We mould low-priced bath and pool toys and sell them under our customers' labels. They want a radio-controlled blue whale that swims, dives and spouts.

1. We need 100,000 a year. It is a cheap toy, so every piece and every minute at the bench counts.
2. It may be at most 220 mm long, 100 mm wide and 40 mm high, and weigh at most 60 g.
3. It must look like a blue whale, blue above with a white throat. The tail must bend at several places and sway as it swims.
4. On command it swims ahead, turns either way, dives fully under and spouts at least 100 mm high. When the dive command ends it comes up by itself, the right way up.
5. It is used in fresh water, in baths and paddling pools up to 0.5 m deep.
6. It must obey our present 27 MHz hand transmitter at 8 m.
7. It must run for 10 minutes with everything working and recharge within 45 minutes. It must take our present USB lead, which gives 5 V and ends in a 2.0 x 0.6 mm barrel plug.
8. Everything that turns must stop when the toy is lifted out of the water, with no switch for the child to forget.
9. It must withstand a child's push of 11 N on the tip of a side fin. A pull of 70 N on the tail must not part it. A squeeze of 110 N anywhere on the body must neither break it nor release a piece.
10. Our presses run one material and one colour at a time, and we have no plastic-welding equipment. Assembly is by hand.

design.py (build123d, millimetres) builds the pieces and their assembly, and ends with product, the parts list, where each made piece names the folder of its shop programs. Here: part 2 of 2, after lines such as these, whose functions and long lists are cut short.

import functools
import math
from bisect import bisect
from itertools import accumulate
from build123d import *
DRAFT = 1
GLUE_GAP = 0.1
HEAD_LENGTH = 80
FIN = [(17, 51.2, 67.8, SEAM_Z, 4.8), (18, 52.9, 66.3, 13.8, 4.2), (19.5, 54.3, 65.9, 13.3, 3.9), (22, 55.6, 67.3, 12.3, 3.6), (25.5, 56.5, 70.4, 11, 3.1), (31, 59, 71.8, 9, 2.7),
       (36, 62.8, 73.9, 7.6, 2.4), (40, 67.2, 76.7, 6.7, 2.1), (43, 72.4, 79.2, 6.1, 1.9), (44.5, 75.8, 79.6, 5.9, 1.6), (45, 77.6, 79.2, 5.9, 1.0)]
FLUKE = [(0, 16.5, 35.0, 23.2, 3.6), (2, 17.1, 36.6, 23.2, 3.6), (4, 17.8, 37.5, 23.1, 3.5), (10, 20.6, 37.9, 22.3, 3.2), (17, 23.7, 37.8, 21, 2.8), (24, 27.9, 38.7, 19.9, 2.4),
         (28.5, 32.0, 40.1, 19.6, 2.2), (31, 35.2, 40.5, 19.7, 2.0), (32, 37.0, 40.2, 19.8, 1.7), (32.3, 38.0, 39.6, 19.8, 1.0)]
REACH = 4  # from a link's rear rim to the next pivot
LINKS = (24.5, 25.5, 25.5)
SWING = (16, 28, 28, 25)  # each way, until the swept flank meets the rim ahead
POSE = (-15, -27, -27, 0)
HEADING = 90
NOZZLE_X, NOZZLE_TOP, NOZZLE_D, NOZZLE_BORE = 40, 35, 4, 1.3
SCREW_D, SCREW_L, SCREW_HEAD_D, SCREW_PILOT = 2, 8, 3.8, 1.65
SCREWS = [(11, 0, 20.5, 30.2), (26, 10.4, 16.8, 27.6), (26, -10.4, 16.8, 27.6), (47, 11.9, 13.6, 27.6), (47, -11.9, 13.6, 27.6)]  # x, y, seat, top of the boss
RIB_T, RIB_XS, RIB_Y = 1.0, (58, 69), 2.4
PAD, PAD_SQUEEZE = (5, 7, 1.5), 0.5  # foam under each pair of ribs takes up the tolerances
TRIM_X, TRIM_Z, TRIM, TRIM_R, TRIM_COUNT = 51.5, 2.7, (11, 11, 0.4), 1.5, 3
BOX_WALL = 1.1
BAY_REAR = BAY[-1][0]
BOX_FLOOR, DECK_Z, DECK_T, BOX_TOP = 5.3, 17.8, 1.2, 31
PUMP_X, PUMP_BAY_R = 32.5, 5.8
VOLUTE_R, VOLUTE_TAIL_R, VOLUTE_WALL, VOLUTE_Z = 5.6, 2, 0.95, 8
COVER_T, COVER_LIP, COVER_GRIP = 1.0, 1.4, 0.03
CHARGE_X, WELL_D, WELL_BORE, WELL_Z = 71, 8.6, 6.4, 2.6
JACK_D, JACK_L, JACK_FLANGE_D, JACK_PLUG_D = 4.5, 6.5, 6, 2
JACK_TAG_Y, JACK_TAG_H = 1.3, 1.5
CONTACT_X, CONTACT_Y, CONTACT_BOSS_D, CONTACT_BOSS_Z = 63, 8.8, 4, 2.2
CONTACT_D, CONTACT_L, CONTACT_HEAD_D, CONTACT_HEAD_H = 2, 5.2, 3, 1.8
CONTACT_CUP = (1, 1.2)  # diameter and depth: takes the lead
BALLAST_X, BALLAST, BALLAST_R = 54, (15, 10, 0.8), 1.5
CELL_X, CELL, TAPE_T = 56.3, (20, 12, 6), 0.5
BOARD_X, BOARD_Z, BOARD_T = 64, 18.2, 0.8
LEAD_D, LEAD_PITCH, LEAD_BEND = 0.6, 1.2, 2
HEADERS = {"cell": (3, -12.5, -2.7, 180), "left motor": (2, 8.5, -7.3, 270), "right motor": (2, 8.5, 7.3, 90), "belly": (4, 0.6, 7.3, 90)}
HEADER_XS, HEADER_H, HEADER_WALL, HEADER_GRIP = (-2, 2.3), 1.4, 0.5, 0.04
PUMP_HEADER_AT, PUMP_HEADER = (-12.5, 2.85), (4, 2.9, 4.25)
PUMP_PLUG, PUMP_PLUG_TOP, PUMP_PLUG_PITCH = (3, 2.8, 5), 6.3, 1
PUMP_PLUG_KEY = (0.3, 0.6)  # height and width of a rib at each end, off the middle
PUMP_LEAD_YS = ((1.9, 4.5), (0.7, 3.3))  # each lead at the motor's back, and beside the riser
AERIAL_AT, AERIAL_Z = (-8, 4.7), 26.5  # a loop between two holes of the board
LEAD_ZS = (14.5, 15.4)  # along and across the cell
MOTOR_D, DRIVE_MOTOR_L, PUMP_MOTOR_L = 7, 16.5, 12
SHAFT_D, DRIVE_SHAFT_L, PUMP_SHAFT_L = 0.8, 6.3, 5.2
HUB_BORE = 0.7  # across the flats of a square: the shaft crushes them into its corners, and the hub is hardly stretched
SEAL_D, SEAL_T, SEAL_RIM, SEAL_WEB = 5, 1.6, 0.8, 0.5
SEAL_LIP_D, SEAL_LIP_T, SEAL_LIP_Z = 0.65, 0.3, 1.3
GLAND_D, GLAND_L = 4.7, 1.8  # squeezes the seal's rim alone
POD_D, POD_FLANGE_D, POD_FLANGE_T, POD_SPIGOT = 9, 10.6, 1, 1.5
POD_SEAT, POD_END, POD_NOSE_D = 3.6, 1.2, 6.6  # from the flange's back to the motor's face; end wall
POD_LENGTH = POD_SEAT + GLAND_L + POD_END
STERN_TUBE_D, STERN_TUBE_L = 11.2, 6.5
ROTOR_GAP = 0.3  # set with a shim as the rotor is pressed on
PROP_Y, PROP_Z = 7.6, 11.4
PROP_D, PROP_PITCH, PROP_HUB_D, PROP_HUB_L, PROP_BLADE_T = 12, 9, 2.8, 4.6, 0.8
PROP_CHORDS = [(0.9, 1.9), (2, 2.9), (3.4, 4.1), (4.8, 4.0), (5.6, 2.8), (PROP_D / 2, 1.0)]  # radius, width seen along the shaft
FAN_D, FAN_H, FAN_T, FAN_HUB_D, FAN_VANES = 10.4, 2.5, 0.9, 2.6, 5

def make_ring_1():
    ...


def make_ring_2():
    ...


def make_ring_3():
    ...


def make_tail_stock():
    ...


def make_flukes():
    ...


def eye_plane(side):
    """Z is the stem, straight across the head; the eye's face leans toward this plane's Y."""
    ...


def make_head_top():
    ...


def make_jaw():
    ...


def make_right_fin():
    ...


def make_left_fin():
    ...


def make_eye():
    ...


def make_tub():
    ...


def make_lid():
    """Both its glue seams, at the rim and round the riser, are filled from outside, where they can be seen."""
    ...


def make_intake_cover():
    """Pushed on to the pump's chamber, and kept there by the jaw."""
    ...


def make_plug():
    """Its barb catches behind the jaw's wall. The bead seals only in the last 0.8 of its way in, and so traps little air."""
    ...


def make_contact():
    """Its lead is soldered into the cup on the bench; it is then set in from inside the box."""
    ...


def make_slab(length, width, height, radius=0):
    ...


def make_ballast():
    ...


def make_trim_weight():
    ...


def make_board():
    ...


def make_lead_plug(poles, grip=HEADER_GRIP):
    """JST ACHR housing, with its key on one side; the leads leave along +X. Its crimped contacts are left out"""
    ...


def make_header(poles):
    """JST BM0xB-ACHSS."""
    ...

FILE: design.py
def make_pump_lead_plug(grip=HEADER_GRIP):
    """JST SHR-02V-S housing; the leads leave along +Z. Its crimped contacts are left out"""
    width, depth, length = PUMP_PLUG
    key_h, key_w = PUMP_PLUG_KEY
    with BuildPart() as plug:
        with BuildSketch(Plane.XY.offset(PUMP_PLUG_TOP - length)):
            Rectangle(width - 2 * key_h, PUMP_HEADER[1] - 2 * HEADER_WALL)
            Rectangle(width + grip, key_w, align=(Align.CENTER, Align.MAX))
        extrude(amount=length)
        with BuildSketch(Plane.XY.offset(PUMP_HEADER[2])):
            Rectangle(width + grip, depth)
        extrude(amount=PUMP_PLUG_TOP - PUMP_HEADER[2])
    return plug.part


def make_pump_header():
    """JST BM02B-SRSS-TB."""
    with BuildPart() as header:
        Box(*PUMP_HEADER, align=(Align.CENTER, Align.CENTER, Align.MIN))
        add(make_pump_lead_plug(0), mode=Mode.SUBTRACT)
    return header.part


def make_socket():
    """Barrel socket for the 2.0 x 0.6 charging plug."""
    with BuildPart() as socket:
        low = (Align.CENTER, Align.CENTER, Align.MIN)
        Cylinder(JACK_D / 2, JACK_L, align=low)
        with Locations((0, 0, BOX_WALL)):
            Cylinder(JACK_FLANGE_D / 2, 0.8, align=low)
        Cylinder(JACK_PLUG_D / 2 + 0.05, JACK_L - 1.2, align=low, mode=Mode.SUBTRACT)
        with Locations((0, 0, 0.8)):
            Cylinder(0.3, JACK_L - 1.5, align=low)
        with Locations((0, JACK_TAG_Y, JACK_L), (0, -JACK_TAG_Y, JACK_L)):
            Box(1.2, 0.3, JACK_TAG_H, align=low)
    return socket.part


# ---------------------------------------------------------------- drives, along Z with the shaft up

def make_pod():
    """Holds a motor's nose and its shaft seal; z = 0 is the back of its flange."""
    bore, pocket = (MOTOR_D + GLUE_GAP) / 2, GLAND_D / 2
    with BuildPart() as pod:
        with BuildSketch(Plane.XZ):
            Polygon((bore + 0.2, -POD_SPIGOT), (POD_D / 2 - 0.15, -POD_SPIGOT), (POD_D / 2, 0.4 - POD_SPIGOT), (POD_D / 2, 0), (POD_FLANGE_D / 2, 0), (POD_FLANGE_D / 2, POD_FLANGE_T),
                    (POD_D / 2 + 0.2, POD_FLANGE_T), (POD_D / 2 + 0.1, POD_SEAT + 0.9), (POD_NOSE_D / 2, POD_LENGTH), (SHAFT_D / 2 + 0.2, POD_LENGTH), (SHAFT_D / 2 + 0.2, POD_SEAT + GLAND_L),
                    (pocket, POD_SEAT + GLAND_L), (pocket, POD_SEAT + 0.3), (pocket + 0.2, POD_SEAT), (bore - 0.02, POD_SEAT), (bore + 0.03, 0.4 - POD_SPIGOT), align=None)
        revolve(axis=Axis.Z)
    return pod.part


def make_seal():
    """A stiff rim seals in the gland. A thin cone on a web, which points at the water, lies lightly on the shaft; the groove between them holds grease."""
    rim, lip = SEAL_D / 2, SEAL_LIP_D / 2
    with BuildPart() as seal:
        with BuildSketch(Plane.XZ):
            outside = [(rim - 0.3, 0), (rim, 0.5), (rim, SEAL_T - 0.5), (rim - 0.3, SEAL_T), (rim - SEAL_RIM + 0.1, SEAL_T), (rim - SEAL_RIM, SEAL_WEB)]
            cone = [(lip + 0.85, SEAL_WEB), (lip + SEAL_LIP_T, SEAL_LIP_Z), (lip, SEAL_LIP_Z), (lip, SEAL_LIP_Z - 0.25), (lip + SEAL_WEB, 0)]
            Polygon(*outside, *cone, align=None)
        revolve(axis=Axis.Z)
    return seal.part


def make_motor(length):
    """The can alone, without its winding, sleeves and brushes"""
    with BuildPart() as motor:
        Cylinder(MOTOR_D / 2, length, align=(Align.CENTER, Align.CENTER, Align.MAX))
        chamfer(motor.edges().filter_by(GeomType.CIRCLE), 0.3)
        Hole(SHAFT_D / 2 + 0.02, length - 2)
    return motor.part


def make_shaft(length, reach):
    with BuildPart() as shaft:
        with Locations((0, 0, 2.05 - length)):
            Cylinder(SHAFT_D / 2, length - 2.05 + reach, align=(Align.CENTER, Align.CENTER, Align.MIN))
    return shaft.part


def blade_rise(radius, hand):
    """Rise of a propeller blade for each millimetre across it."""
    return hand * PROP_PITCH / (2 * math.pi * max(radius, 1.6))


def make_propeller(hand):
    wires = []
    for radius, width in PROP_CHORDS:
        rise = blade_rise(radius, hand)
        half_t = PROP_BLADE_T / 2 * math.hypot(1, rise)
        corners = [(-width / 2, -0.6), (-width / 4, -1), (width / 4, -1), (width / 2, -0.6), (width / 2, 0.6), (width / 4, 1), (-width / 4, 1), (-width / 2, 0.6)]
        wires.append(Wire.make_polygon([(radius, y, PROP_HUB_L / 2 + y * rise + t * half_t) for y, t in corners]))
    with BuildPart() as propeller:
        with BuildSketch(Plane.XZ):
            r = PROP_HUB_D / 2
            Polygon((0, 0), (r - 0.05, 0), (r, PROP_HUB_L / 2), (r - 0.05, PROP_HUB_L - 0.6), (r - 0.6, PROP_HUB_L), (0, PROP_HUB_L), align=None)
        revolve(axis=Axis.Z)
        with PolarLocations(0, 2):
            add(Solid.make_loft(wires, ruled=True))
        add(shaft_bore(DRIVE_SHAFT_L - GLAND_L - POD_END + 0.2), mode=Mode.SUBTRACT)
    return propeller.part


def shaft_bore(depth):
    with BuildPart() as bore:
        Box(HUB_BORE, HUB_BORE, depth, align=(Align.CENTER, Align.CENTER, Align.MIN))
        Cone(SHAFT_D / 2 + 0.2, HUB_BORE / 2 - 0.05, 0.4, align=(Align.CENTER, Align.CENTER, Align.MIN))
    return bore.part


def make_left_propeller():
    return make_propeller(-1)


def make_right_propeller():
    return make_propeller(1)


def make_fan():
    with BuildPart() as fan:
        low = (Align.CENTER, Align.CENTER, Align.MIN)
        Cylinder(FAN_D / 2, FAN_T, align=low)
        with BuildSketch(Plane.XY.offset(FAN_T)):
            Circle(FAN_HUB_D / 2)
            with PolarLocations((FAN_D / 2 + 2.3) / 2 - 0.05, FAN_VANES):
                SlotOverall(FAN_D / 2 - 2.4, FAN_T)
        extrude(amount=FAN_H - FAN_T, taper=DRAFT)
        add(shaft_bore(FAN_H), mode=Mode.SUBTRACT)
    return fan.part


def make_screw():
    """Cross-head thread former; the thread is left plain."""
    with BuildPart() as screw:
        with BuildSketch(Plane.XZ):
            Polygon((0, -SCREW_L), (0.2, -SCREW_L), (SCREW_D / 2, 1.6 - SCREW_L), (SCREW_D / 2, 0), (SCREW_HEAD_D / 2, 0), (SCREW_HEAD_D / 2, 0.96), (1.3, 1.66), (0, 1.66), align=None)
        revolve(axis=Axis.Z)
        with BuildSketch(Plane.XY.offset(1.66)):
            Rectangle(2, 0.5)
            Rectangle(0.5, 2)
        extrude(amount=-0.9, mode=Mode.SUBTRACT)
    return screw.part


if __name__ == "__main__":
    head = Rot(0, 0, HEADING)
    ring_1 = head * Pos(HEAD_LENGTH + REACH, 0, 0) * Rot(0, 0, POSE[0])
    ring_2 = ring_1 * Pos(LINKS[0], 0, 0) * Rot(0, 0, POSE[1])
    ring_3 = ring_2 * Pos(LINKS[1], 0, 0) * Rot(0, 0, POSE[2])
    tail = ring_3 * Pos(LINKS[2], 0, 0) * Rot(0, 0, POSE[3])
    left, right = (head * Pos(BAY_REAR + STERN_TUBE_L, side * PROP_Y, PROP_Z) * Rot(0, 90, 0) for side in (-1, 1))
    pump = head * Pos(PUMP_X, 0, DECK_Z) * Rot(180, 0, 0)
    seat, rotor = Pos(0, 0, POD_SEAT), Pos(0, 0, POD_LENGTH + ROTOR_GAP)
    eyes = [head * eye_plane(side).location for side in (-1, 1)]
    floor = BOX_FLOOR + BOX_WALL
    pod, seal, eye, contact, screw, foam_pad = make_pod(), make_seal(), make_eye(), make_contact(), make_screw(), make_slab(*PAD)
    drive_motor, drive_shaft, trim_weight = make_motor(DRIVE_MOTOR_L), make_shaft(DRIVE_MOTOR_L, DRIVE_SHAFT_L), make_trim_weight()
    sockets = {name: Pos(BOARD_X + x, y, BOARD_Z + BOARD_T) * Rot(0, 0, way) for name, (_, x, y, way) in HEADERS.items()}
    pump_socket = Pos(BOARD_X, 0, BOARD_Z + BOARD_T) * Pos(PUMP_HEADER_AT)
    two_way = ("left motor", "right motor")
    header_2, lead_plug_2 = make_header(2), make_lead_plug(2)

    assembly = Compound(children=[
        head * make_head_top(),  # Head top-1
        head * make_jaw(),  # Jaw-1
        head * make_left_fin(),  # Left fin-1
        head * make_right_fin(),  # Right fin-1
        *[place * eye for place in eyes],  # Eye
        *[head * Pos(x, y, z) * Rot(180, 0, 0) * screw for x, y, z, _ in SCREWS],  # Screw
        head * make_tub(),  # Dry box-1
        head * make_lid(),  # Dry box lid-1
        *[head * Pos(x, 0, BOX_TOP) * foam_pad for x in RIB_XS],  # Foam pad
        head * Pos(PUMP_X, 0, VOLUTE_Z - COVER_T) * make_intake_cover(),  # Intake cover-1
        head * Pos(CHARGE_X, 0, BOX_FLOOR) * make_socket(),  # Charging socket-1
        head * Pos(CHARGE_X, 0, 0) * make_plug(),  # Plug-1
        *[head * Pos(CONTACT_X, side * CONTACT_Y, floor) * contact for side in (-1, 1)],  # Water contact
        head * Pos(BALLAST_X, 0, floor) * make_ballast(),  # Ballast-1
        *[head * Pos(TRIM_X, 0, TRIM_Z + k * TRIM[2]) * trim_weight for k in range(TRIM_COUNT)],  # Trim weight
        head * Pos(CELL_X, 0, floor + BALLAST[2]) * make_slab(*CELL[:2], TAPE_T),  # Foam tape-1
        head * Pos(CELL_X, 0, floor + BALLAST[2] + TAPE_T) * make_slab(*CELL, 1),  # Cell-1
        head * Pos(BOARD_X, 0, BOARD_Z) * make_board(),  # Receiver board-1
        *[head * sockets[name] * header_2 for name in two_way],  # Motor header
        *[head * sockets[name] * lead_plug_2 for name in two_way],  # Motor lead plug
        head * pump_socket * make_pump_header(),  # Pump header-1
        head * pump_socket * make_pump_lead_plug(),  # Pump lead plug-1
        head * sockets["cell"] * make_header(3),  # Cell header-1
        head * sockets["cell"] * make_lead_plug(3),  # Cell lead plug-1
        head * sockets["belly"] * make_header(4),  # Belly header-1
        head * sockets["belly"] * make_lead_plug(4),  # Belly lead plug-1
        *[place * pod for place in (left, right, pump)],  # Motor pod
        *[place * seat * Pos(0, 0, GLAND_L - SEAL_T) * seal for place in (left, right, pump)],  # Shaft seal
        *[place * seat * drive_motor for place in (left, right)],  # Drive motor
        *[place * seat * drive_shaft for place in (left, right)],  # Drive motor shaft
        pump * seat * make_motor(PUMP_MOTOR_L),  # Pump motor-1
        pump * seat * make_shaft(PUMP_MOTOR_L, PUMP_SHAFT_L),  # Pump motor shaft-1
        left * rotor * Rot(0, 0, 90) * make_left_propeller(),  # Left propeller-1
        right * rotor * Rot(0, 0, 90) * make_right_propeller(),  # Right propeller-1
        pump * rotor * make_fan(),  # Spray fan-1
        ring_1 * make_ring_1(),  # Ring 1-1
        ring_2 * make_ring_2(),  # Ring 2-1
        ring_3 * make_ring_3(),  # Ring 3-1
        tail * make_tail_stock(),  # Tail stock-1
        tail * make_flukes(),  # Flukes-1
    ])

    BLUE, WHITE = "#1560d8 plastic", "white plastic"
    made = lambda folder, material, finish: {"folder": folder, "material": material, "finish": finish}
    DRIVE_MOTOR = "coreless DC motor 7 x 16.5, 3.7 V 0.5 W"
    PUMP_MOTOR = "coreless DC motor 7 x 12, 3.7 V 0.5 W"
    POLES = {"Motor": 2, "Cell": 3, "Belly": 4}
    tail_links = ["head", "ring 1", "ring 2", "ring 3", "tail"]
    tail_copies = ["Head top-1", "Ring 1-1", "Ring 2-1", "Ring 3-1", "Tail stock-1"]
    pivots = [ring_1, ring_2, ring_3, tail]
    heading = lambda place: list(place.x_axis.direction)
    rotors = [("left propeller", left, "Drive motor-1", "Drive motor shaft-1", "Left propeller-1"),
              ("right propeller", right, "Drive motor-2", "Drive motor shaft-2", "Right propeller-1"),
              ("spray fan", pump, "Pump motor-1", "Pump motor shaft-1", "Spray fan-1")]
    UP, DOWN = [0, 0, 1], [0, 0, -1]

    def drive_steps(n, name, place, motor, shaft, wheel):
        out = list(place.z_axis.direction)
        back = [-v for v in out]
        return [{"group": name + " unit", "steps": [{"put": [f"Motor pod-{n}"]}, {"put": [f"Shaft seal-{n}"], "from": back, "travel": 10},
                                                    {"put": [motor, shaft], "from": back, "travel": 15}, {"put": [wheel], "from": out, "travel": 6}]},
                {"put": [f"@{name} unit"], "from": out, "travel": 26}]

    def lead(colour, *way):
        """A lead in the head; each of its stations is a point and a direction."""
        return {"d": LEAD_D, "finish": f"{colour} plastic", "through": [["head", list((head * Pos(at)).position), list(Vector(to).normalized().rotate(Axis.Z, HEADING))] for at, to in way]}

    def into(name, pole):
        """The last stations of a lead: up past the board's edge, and into one pole of a plug."""
        across, z = (pole - (HEADERS[name][0] + 1) / 2) * LEAD_PITCH, HEADER_H / 2 + 0.1
        at = lambda out, up: (sockets[name] * Pos(HEADER_XS[1] + out, across, z + up)).position
        inward = -sockets[name].x_axis.direction
        return [(at(LEAD_BEND, -LEAD_BEND), UP), (at(0, 0), inward)]

    def cell_lead(pole):
        """Turns back over the cell, and comes up at the board's nose."""
        end = into("cell", pole)
        x, y, _ = end[0][0]
        rear = CELL_X + CELL[0] / 2
        return [((rear, y, LEAD_ZS[0] - 2 * LEAD_BEND), AFT), ((rear + LEAD_BEND, y, LEAD_ZS[0] - LEAD_BEND), UP), ((rear, y, LEAD_ZS[0]), AHEAD),
                ((x + LEAD_BEND + 1, y, LEAD_ZS[0]), AHEAD), *end]

    def motor_lead(name, pole):
        """Loops forward from the motor's back, and climbs the wall."""
        end = into(name, pole)
        x, y, _ = end[0][0]
        side, lift = math.copysign(1, y), motor_back - x
        low = Vector(motor_back, side * (PROP_Y - 0.8), PROP_Z + lift)
        high = Vector(motor_back - 2 * LEAD_BEND + 1, y, PROP_Z + 2 + lift)
        turn = high - Vector(high.X, low.Y, low.Z)
        bight = Vector(high.X - turn.length / 2, low.Y, low.Z) + turn / 2
        return [(low, AHEAD), ((high.X, low.Y, low.Z), AHEAD), (bight, turn), (high, AFT), *end]

    def over_cell(pole, *start):
        """Crosses to the right wall, and comes up to the belly's plug."""
        end = into("belly", pole)
        x, y, _ = end[0][0]
        return [*start, ((x, CELL[1] / 2 - 1, LEAD_ZS[1]), RIGHT), ((x, y - LEAD_BEND - 0.4, LEAD_ZS[1]), RIGHT), *end]

    def pump_lead(pole):
        """Turns over under the lid, passes to the right of the riser, and comes down into its plug; the first lead arches over the second."""
        start, beside = PUMP_LEAD_YS[pole - 1]
        end = (pump_socket * Pos((1.5 - pole) * PUMP_PLUG_PITCH, 0, PUMP_PLUG_TOP)).position
        bend = LEAD_BEND + (2 - pole) * PUMP_PLUG_PITCH
        crest = end + Vector(-bend, 0, bend)
        return [((PUMP_X, start, pump_back), UP), ((PUMP_X + LEAD_BEND + 0.1, start + 0.4, pump_back + LEAD_BEND), (1, 0.2, 0)), ((NOZZLE_X, beside, crest.Z), AFT), (crest, AFT), (end, DOWN)]

    def aerial_half(side):
        x, y = BOARD_X + AERIAL_AT[0], side * AERIAL_AT[1]
        return [((x, y, BOARD_Z + BOARD_T / 2), [0, 0, side]), ((x, y, AERIAL_Z - 3), [0, 0, side]), ((x + 3, y, AERIAL_Z), [side, 0, 0]), ((CHARGE_X, y, AERIAL_Z), [side, 0, 0])][::side]

    AFT, AHEAD, RIGHT = [1, 0, 0], [-1, 0, 0], [0, 1, 0]
    motor_back, pump_back = BAY_REAR + STERN_TUBE_L + POD_SEAT - DRIVE_MOTOR_L, DECK_Z - POD_SEAT + PUMP_MOTOR_L
    cup_z, tag_z = floor + CONTACT_HEAD_H - CONTACT_CUP[1], BOX_FLOOR + JACK_L + JACK_TAG_H
    leads = [
        *[lead(colour, *cell_lead(pole)) for pole, colour in enumerate(("red", "white", "black"), 1)],
        *[lead(colour, *motor_lead(name, pole)) for name in ("left motor", "right motor") for pole, colour in enumerate(("red", "black"), 1)],
        *[lead(colour, *pump_lead(pole)) for pole, colour in enumerate(("red", "black"), 1)],
        *[lead(colour, *over_cell(pole, ((CHARGE_X, y, tag_z), UP), ((CHARGE_X - LEAD_BEND, y, LEAD_ZS[1]), AHEAD))) for pole, colour, y in ((1, "red", JACK_TAG_Y), (2, "black", -JACK_TAG_Y))],
        lead("yellow", *over_cell(3, ((CONTACT_X, -CONTACT_Y, cup_z), UP), ((CONTACT_X, -CONTACT_Y, LEAD_ZS[1] - 3), UP), ((CONTACT_X, 3 - CONTACT_Y, LEAD_ZS[1]), RIGHT))),
        lead("yellow", ((CONTACT_X, CONTACT_Y, cup_z), UP), ((CONTACT_X, CONTACT_Y, floor + CONTACT_HEAD_H + 1), UP), *into("belly", 4)),
        lead("white", *aerial_half(1), ((CHARGE_X + AERIAL_AT[1], 0, AERIAL_Z), [0, -1, 0]), *aerial_half(-1)),
    ]
    connectors = [*((f"Motor header-{n}", f"Motor lead plug-{n}") for n in (1, 2)), *((f"{use} header-1", f"{use} lead plug-1") for use in ("Pump", "Cell", "Belly"))]
    trim_weights = [f"Trim weight-{n}" for n in range(1, TRIM_COUNT + 1)]

    product = {
        "name": "Radio-controlled diving and spouting whale",
        "yearly": 100000,
        "pieces": {
            "Head top": made("head_top", "ABS", BLUE),
            "Jaw": made("jaw", "ABS", WHITE),
            "Left fin": made("left_fin", "ABS high-impact", BLUE),
            "Right fin": made("right_fin", "ABS high-impact", BLUE),
            "Eye": made("eye", "ABS", "black plastic"),
            "Ring 1": made("ring_1", "ABS", BLUE),
            "Ring 2": made("ring_2", "ABS", BLUE),
            "Ring 3": made("ring_3", "ABS", BLUE),
            "Tail stock": made("tail_stock", "ABS", BLUE),
            "Flukes": made("flukes", "ABS", BLUE),
            "Dry box": made("dry_box", "ABS", BLUE),
            "Dry box lid": made("dry_box_lid", "ABS", BLUE),
            "Intake cover": made("intake_cover", "ABS", WHITE),
            "Motor pod": made("motor_pod", "ABS", BLUE),
            "Left propeller": made("left_propeller", "PP", BLUE),
            "Right propeller": made("right_propeller", "PP", BLUE),
            "Spray fan": made("spray_fan", "acetal (POM)", WHITE),
            "Shaft seal": made("shaft_seal", "silicone", "white rubber"),
            "Plug": made("plug", "silicone", "white rubber"),
            "Water contact": made("water_contact", "brass C260", "nickel"),
            "Ballast": made("ballast", "steel DC01", "zinc steel"),
            "Trim weight": made("trim_weight", "stainless steel 304", "stainless steel"),
            "Receiver board": made("receiver_board", "FR4", "green plastic"),
            "Screw": {"bought": f"TAPPING {SCREW_D}x{SCREW_L}", "material": "stainless steel 304", "finish": "stainless steel"},
            "Drive motor": {"bought": DRIVE_MOTOR, "material": "steel", "finish": "nickel", "grams": 2.45},
            "Drive motor shaft": {"bought": DRIVE_MOTOR, "material": "stainless steel 420", "finish": "stainless steel", "grams": 0.07},
            "Pump motor": {"bought": PUMP_MOTOR, "material": "steel", "finish": "nickel", "grams": 1.8},
            "Pump motor shaft": {"bought": PUMP_MOTOR, "material": "stainless steel 420", "finish": "stainless steel", "grams": 0.07},
            "Cell": {"bought": "lithium polymer pouch cell 3.7 V 90 mAh, 15C discharge and 3C charge, 20 x 12 x 6 over its protection circuit, series PTC and 10k NTC thermistor", "finish": "aluminium", "grams": 2.7},
            "Foam tape": {"bought": "double-sided foam tape 0.5", "material": "foam", "finish": "white plastic", "grams": 0.02},
            "Foam pad": {"bought": "self-adhesive closed-cell foam 1.5", "material": "foam", "finish": "black rubber", "grams": 0.01},
            "Charging socket": {"bought": "sealed DC socket 2.0 x 0.6, 5 V 0.5 A", "finish": "black plastic", "grams": 0.3},
            **{f"{use} header": {"bought": f"JST ACH header BM0{poles}B-ACHSS, 2 A", "finish": "white plastic", "grams": poles / 100} for use, poles in POLES.items()},
            **{f"{use} lead plug": {"bought": f"JST ACH plug ACHR-0{poles}V-S with crimp contacts, 2 A", "finish": "white plastic", "grams": poles / 100} for use, poles in POLES.items()},
            "Pump header": {"bought": "JST SH header BM02B-SRSS-TB, 1 A", "finish": "white plastic", "grams": 0.06},
            "Pump lead plug": {"bought": "JST SH plug SHR-02V-S with crimp contacts, 1 A", "finish": "white plastic", "grams": 0.03},
        },
        "bodies": {"head": ["Head top-1", "Jaw-1"], "ring 1": ["Ring 1-1"], "ring 2": ["Ring 2-1"], "ring 3": ["Ring 3-1"], "tail": ["Tail stock-1", "Flukes-1"],
                   **{name: [shaft, wheel] for name, _, _, shaft, wheel in rotors}},
        "joins": [
            *[[f"Eye-{n}", "Head top-1", "glue"] for n in (1, 2)],
            *[[f"{side} fin-1", "Jaw-1", "glue"] for side in ("Left", "Right")],
            *[[f"Water contact-{n}", "Dry box-1", "glue"] for n in (1, 2)],
            *[[f"Motor pod-{n}", "Dry box-1", "glue"] for n in (1, 2, 3)],
            *[[motor, f"Motor pod-{n}", "glue"] for n, (_, _, motor, _, _) in enumerate(rotors, 1)],
            *[[wheel, shaft, "press"] for _, _, _, shaft, wheel in rotors],
            # the dry box is sealed for life, and is changed whole once the head's five screws are out
            *[[copy, "Dry box-1", "glue"] for copy in ("Dry box lid-1", "Charging socket-1", "Ballast-1", "Receiver board-1")],
            ["Foam tape-1", "Ballast-1", "glue"], ["Cell-1", "Foam tape-1", "glue"], *[[f"Foam pad-{n}", "Dry box lid-1", "glue"] for n in (1, 2)],
            *[[header, "Receiver board-1", "solder"] for header, _ in connectors], *[[plug, header, "press"] for header, plug in connectors],
            *[[plate, under, "glue"] for plate, under in zip(trim_weights, ["Jaw-1", *trim_weights])],
            ["Intake cover-1", "Dry box-1", "press"],
            ["Plug-1", "Dry box-1", "press"], ["Plug-1", "Jaw-1", "snap"],
            ["Flukes-1", "Tail stock-1", "glue"],
            *[[tail_copies[k + 1], tail_copies[k], "snap"] for k in range(4)], ["Ring 1-1", "Jaw-1", "snap"],
        ],
        "joints": [
            *[{"name": f"J{k + 1}", "type": "hinge", "on": tail_links[k], "moves": tail_links[k + 1], "at": list((pivots[k] * Pos(0, 0, 20)).position), "axis": UP,
               "range": [-SWING[k] - POSE[k], SWING[k] - POSE[k]], "holds_by": "load"} for k in range(4)],
            *[{"name": name, "type": "hinge", "on": "head", "moves": name, "at": list((place * seat).position), "axis": list(place.z_axis.direction)} for name, place, *_ in rotors],
        ],
        "stops": [{"joint": f"J{k + 1}", "at": way * SWING[k] - POSE[k], "between": [tail_copies[k + 1], tail_copies[k]]} for k in range(4) for way in (-1, 1)],
        # Direct drive. A drive motor (2.2 mN m/A, 10 ohm) gives 0.31 mN m at 0.14 A and 10,000 rpm, of which its sleeves and the seal's lip (0.3 N) take 0.07.
        # A propeller pushes 0.09 N; the rings behind it are taken to cost half of that.
        # The pump motor (1.6 mN m/A, 11 ohm) turns the fan at 12,300 rpm on 3.7 V and 11,100 on 3.3 V: a jet of 0.021 to 0.017 N. It tips the nose down by
        # 48 to 31 degrees and still presses down with 0.014 N, against 0.008 N of reserve buoyancy; the propellers then drive the whale on down.
        # Pulsed to 5,000 rpm the fan spouts 150 high, and the nozzle stays 2 above the water.
        "drives": [{"joint": name, "by": [motor, shaft], "rated": 0.00016, "peak": peak, "speed": 6 * rpm}
                   for (name, _, motor, shaft, _), rpm, peak in zip(rotors, (10000, 10000, 12000), (0.0005, 0.0005, 0.00045))],
        "balances": True,  # it floats upright; on a dry floor it leans on one fin
        # VBUS: 5 V from the socket by J2, 0.2 A, to the charger U2.
        # VBAT: the cell, 3.7 V, by J1, whose third lead takes the cell's thermistor to U2.
        # VCC: VBAT through the water switch Q1 (4 A); 0.43 A running, 1.1 A with all motors stalled.
        # Left and right motor: bridges Q5 to Q8 and Q9 to Q12 (0.46 A), by J3 and J4. Pump motor: Q2, by J5 (1 A). Each takes 0.15 A, and 0.37 A stalled at most.
        # Water contacts: by J2 to the gate of Q1. There is no stop button: lifting the whale out of the water cuts VCC.
        # Aerial: J6, its free end in J7. No brakes or encoders; no lead leaves the dry box.
        # All leads are soldered and crimped on the bench. They are laid out over the box's rim, the board goes in between them, and the plugs are pressed in from above.
        "cables": leads,
        "order": [
            {"group": "dry box", "steps": [
                {"put": ["Dry box-1"]},
                {"put": ["Water contact-1", "Water contact-2"], "from": UP, "travel": 20},
                {"put": ["Charging socket-1"], "from": UP, "travel": 20},
                {"put": ["Ballast-1"], "from": UP, "travel": 20},
                *[step for n, unit in enumerate(rotors, 1) for step in drive_steps(n, *unit)],
                {"put": ["Intake cover-1"], "from": DOWN, "travel": 10},
                {"put": ["Foam tape-1"], "from": UP, "travel": 20},
                {"put": ["Cell-1"], "from": UP, "travel": 20},
                {"group": "board", "steps": [{"put": ["Receiver board-1"]}, {"put": [header for header, _ in connectors], "from": UP, "travel": 5}]},
                {"put": ["@board"], "from": UP, "travel": 12},
                {"put": [plug for _, plug in connectors], "from": UP, "travel": 5},
                {"put": ["Dry box lid-1"], "from": UP, "travel": 14},
                {"put": ["Foam pad-1", "Foam pad-2"], "from": UP, "travel": 8}]},
            {"put": ["Jaw-1"]},
            {"put": ["Left fin-1", "Right fin-1"], "from": UP, "travel": 25},
            *[{"put": [plate], "from": UP, "travel": 25} for plate in trim_weights],
            {"put": ["@dry box"], "from": UP, "travel": 30},
            {"group": "head top", "steps": [{"put": ["Head top-1"]}, *[{"put": [f"Eye-{n}"], "from": list(place.z_axis.direction), "travel": 6} for n, place in enumerate(eyes, 1)]]},
            {"put": ["@head top"], "from": UP, "travel": 25},
            {"put": [f"Screw-{n}" for n in range(1, len(SCREWS) + 1)], "from": DOWN, "travel": 22},
            {"put": ["Plug-1"], "from": DOWN, "travel": 6},
            *[{"put": [tail_copies[k + 1]], "from": heading(pivots[k] if k else head), "travel": 16} for k in range(4)],
            {"put": ["Flukes-1"], "from": UP, "travel": 12},
        ],
        "show": [{"move": {**{f"J{k + 1}": sway[k] - POSE[k] for k in range(4)}, "left propeller": 1440 * n, "right propeller": -1440 * n, "spray fan": 1800 * n}, "seconds": 1}
                 for n, sway in enumerate([(8, 0, -20, -22), (15, 26, 24, 8), (-6, 4, 22, 23), (-14, -24, -18, -6), (6, -6, -24, -23), POSE], 1)],
        "spec": {"grams": 48,
                 "volts": 3.7, "watts": 1.6, "run_hours": 0.17,
                 "loads": [{"on": "Right fin-1", "newtons": 11, "way": UP, "at": list((head * Pos(FIN[-3][1] + 3, FIN[-3][0], FIN[-3][3])).position)},  # a child's push on its tip
                           {"on": "Flukes-1", "newtons": 3, "way": UP, "at": list((tail * Pos(FLUKE[0][2] - 1, 0, FLUKE[0][3])).position)}],  # shaken by the tail
                 "flows": [{"of": "water", "bar": 0.1, "in": list((head * Pos(PUMP_X - FAN_HUB_D, 0, VOLUTE_Z + 0.9)).position),
                            "out": list((head * Pos(NOZZLE_X, 0, NOZZLE_TOP - 0.5)).position), "bore": 1.2}]},
    }
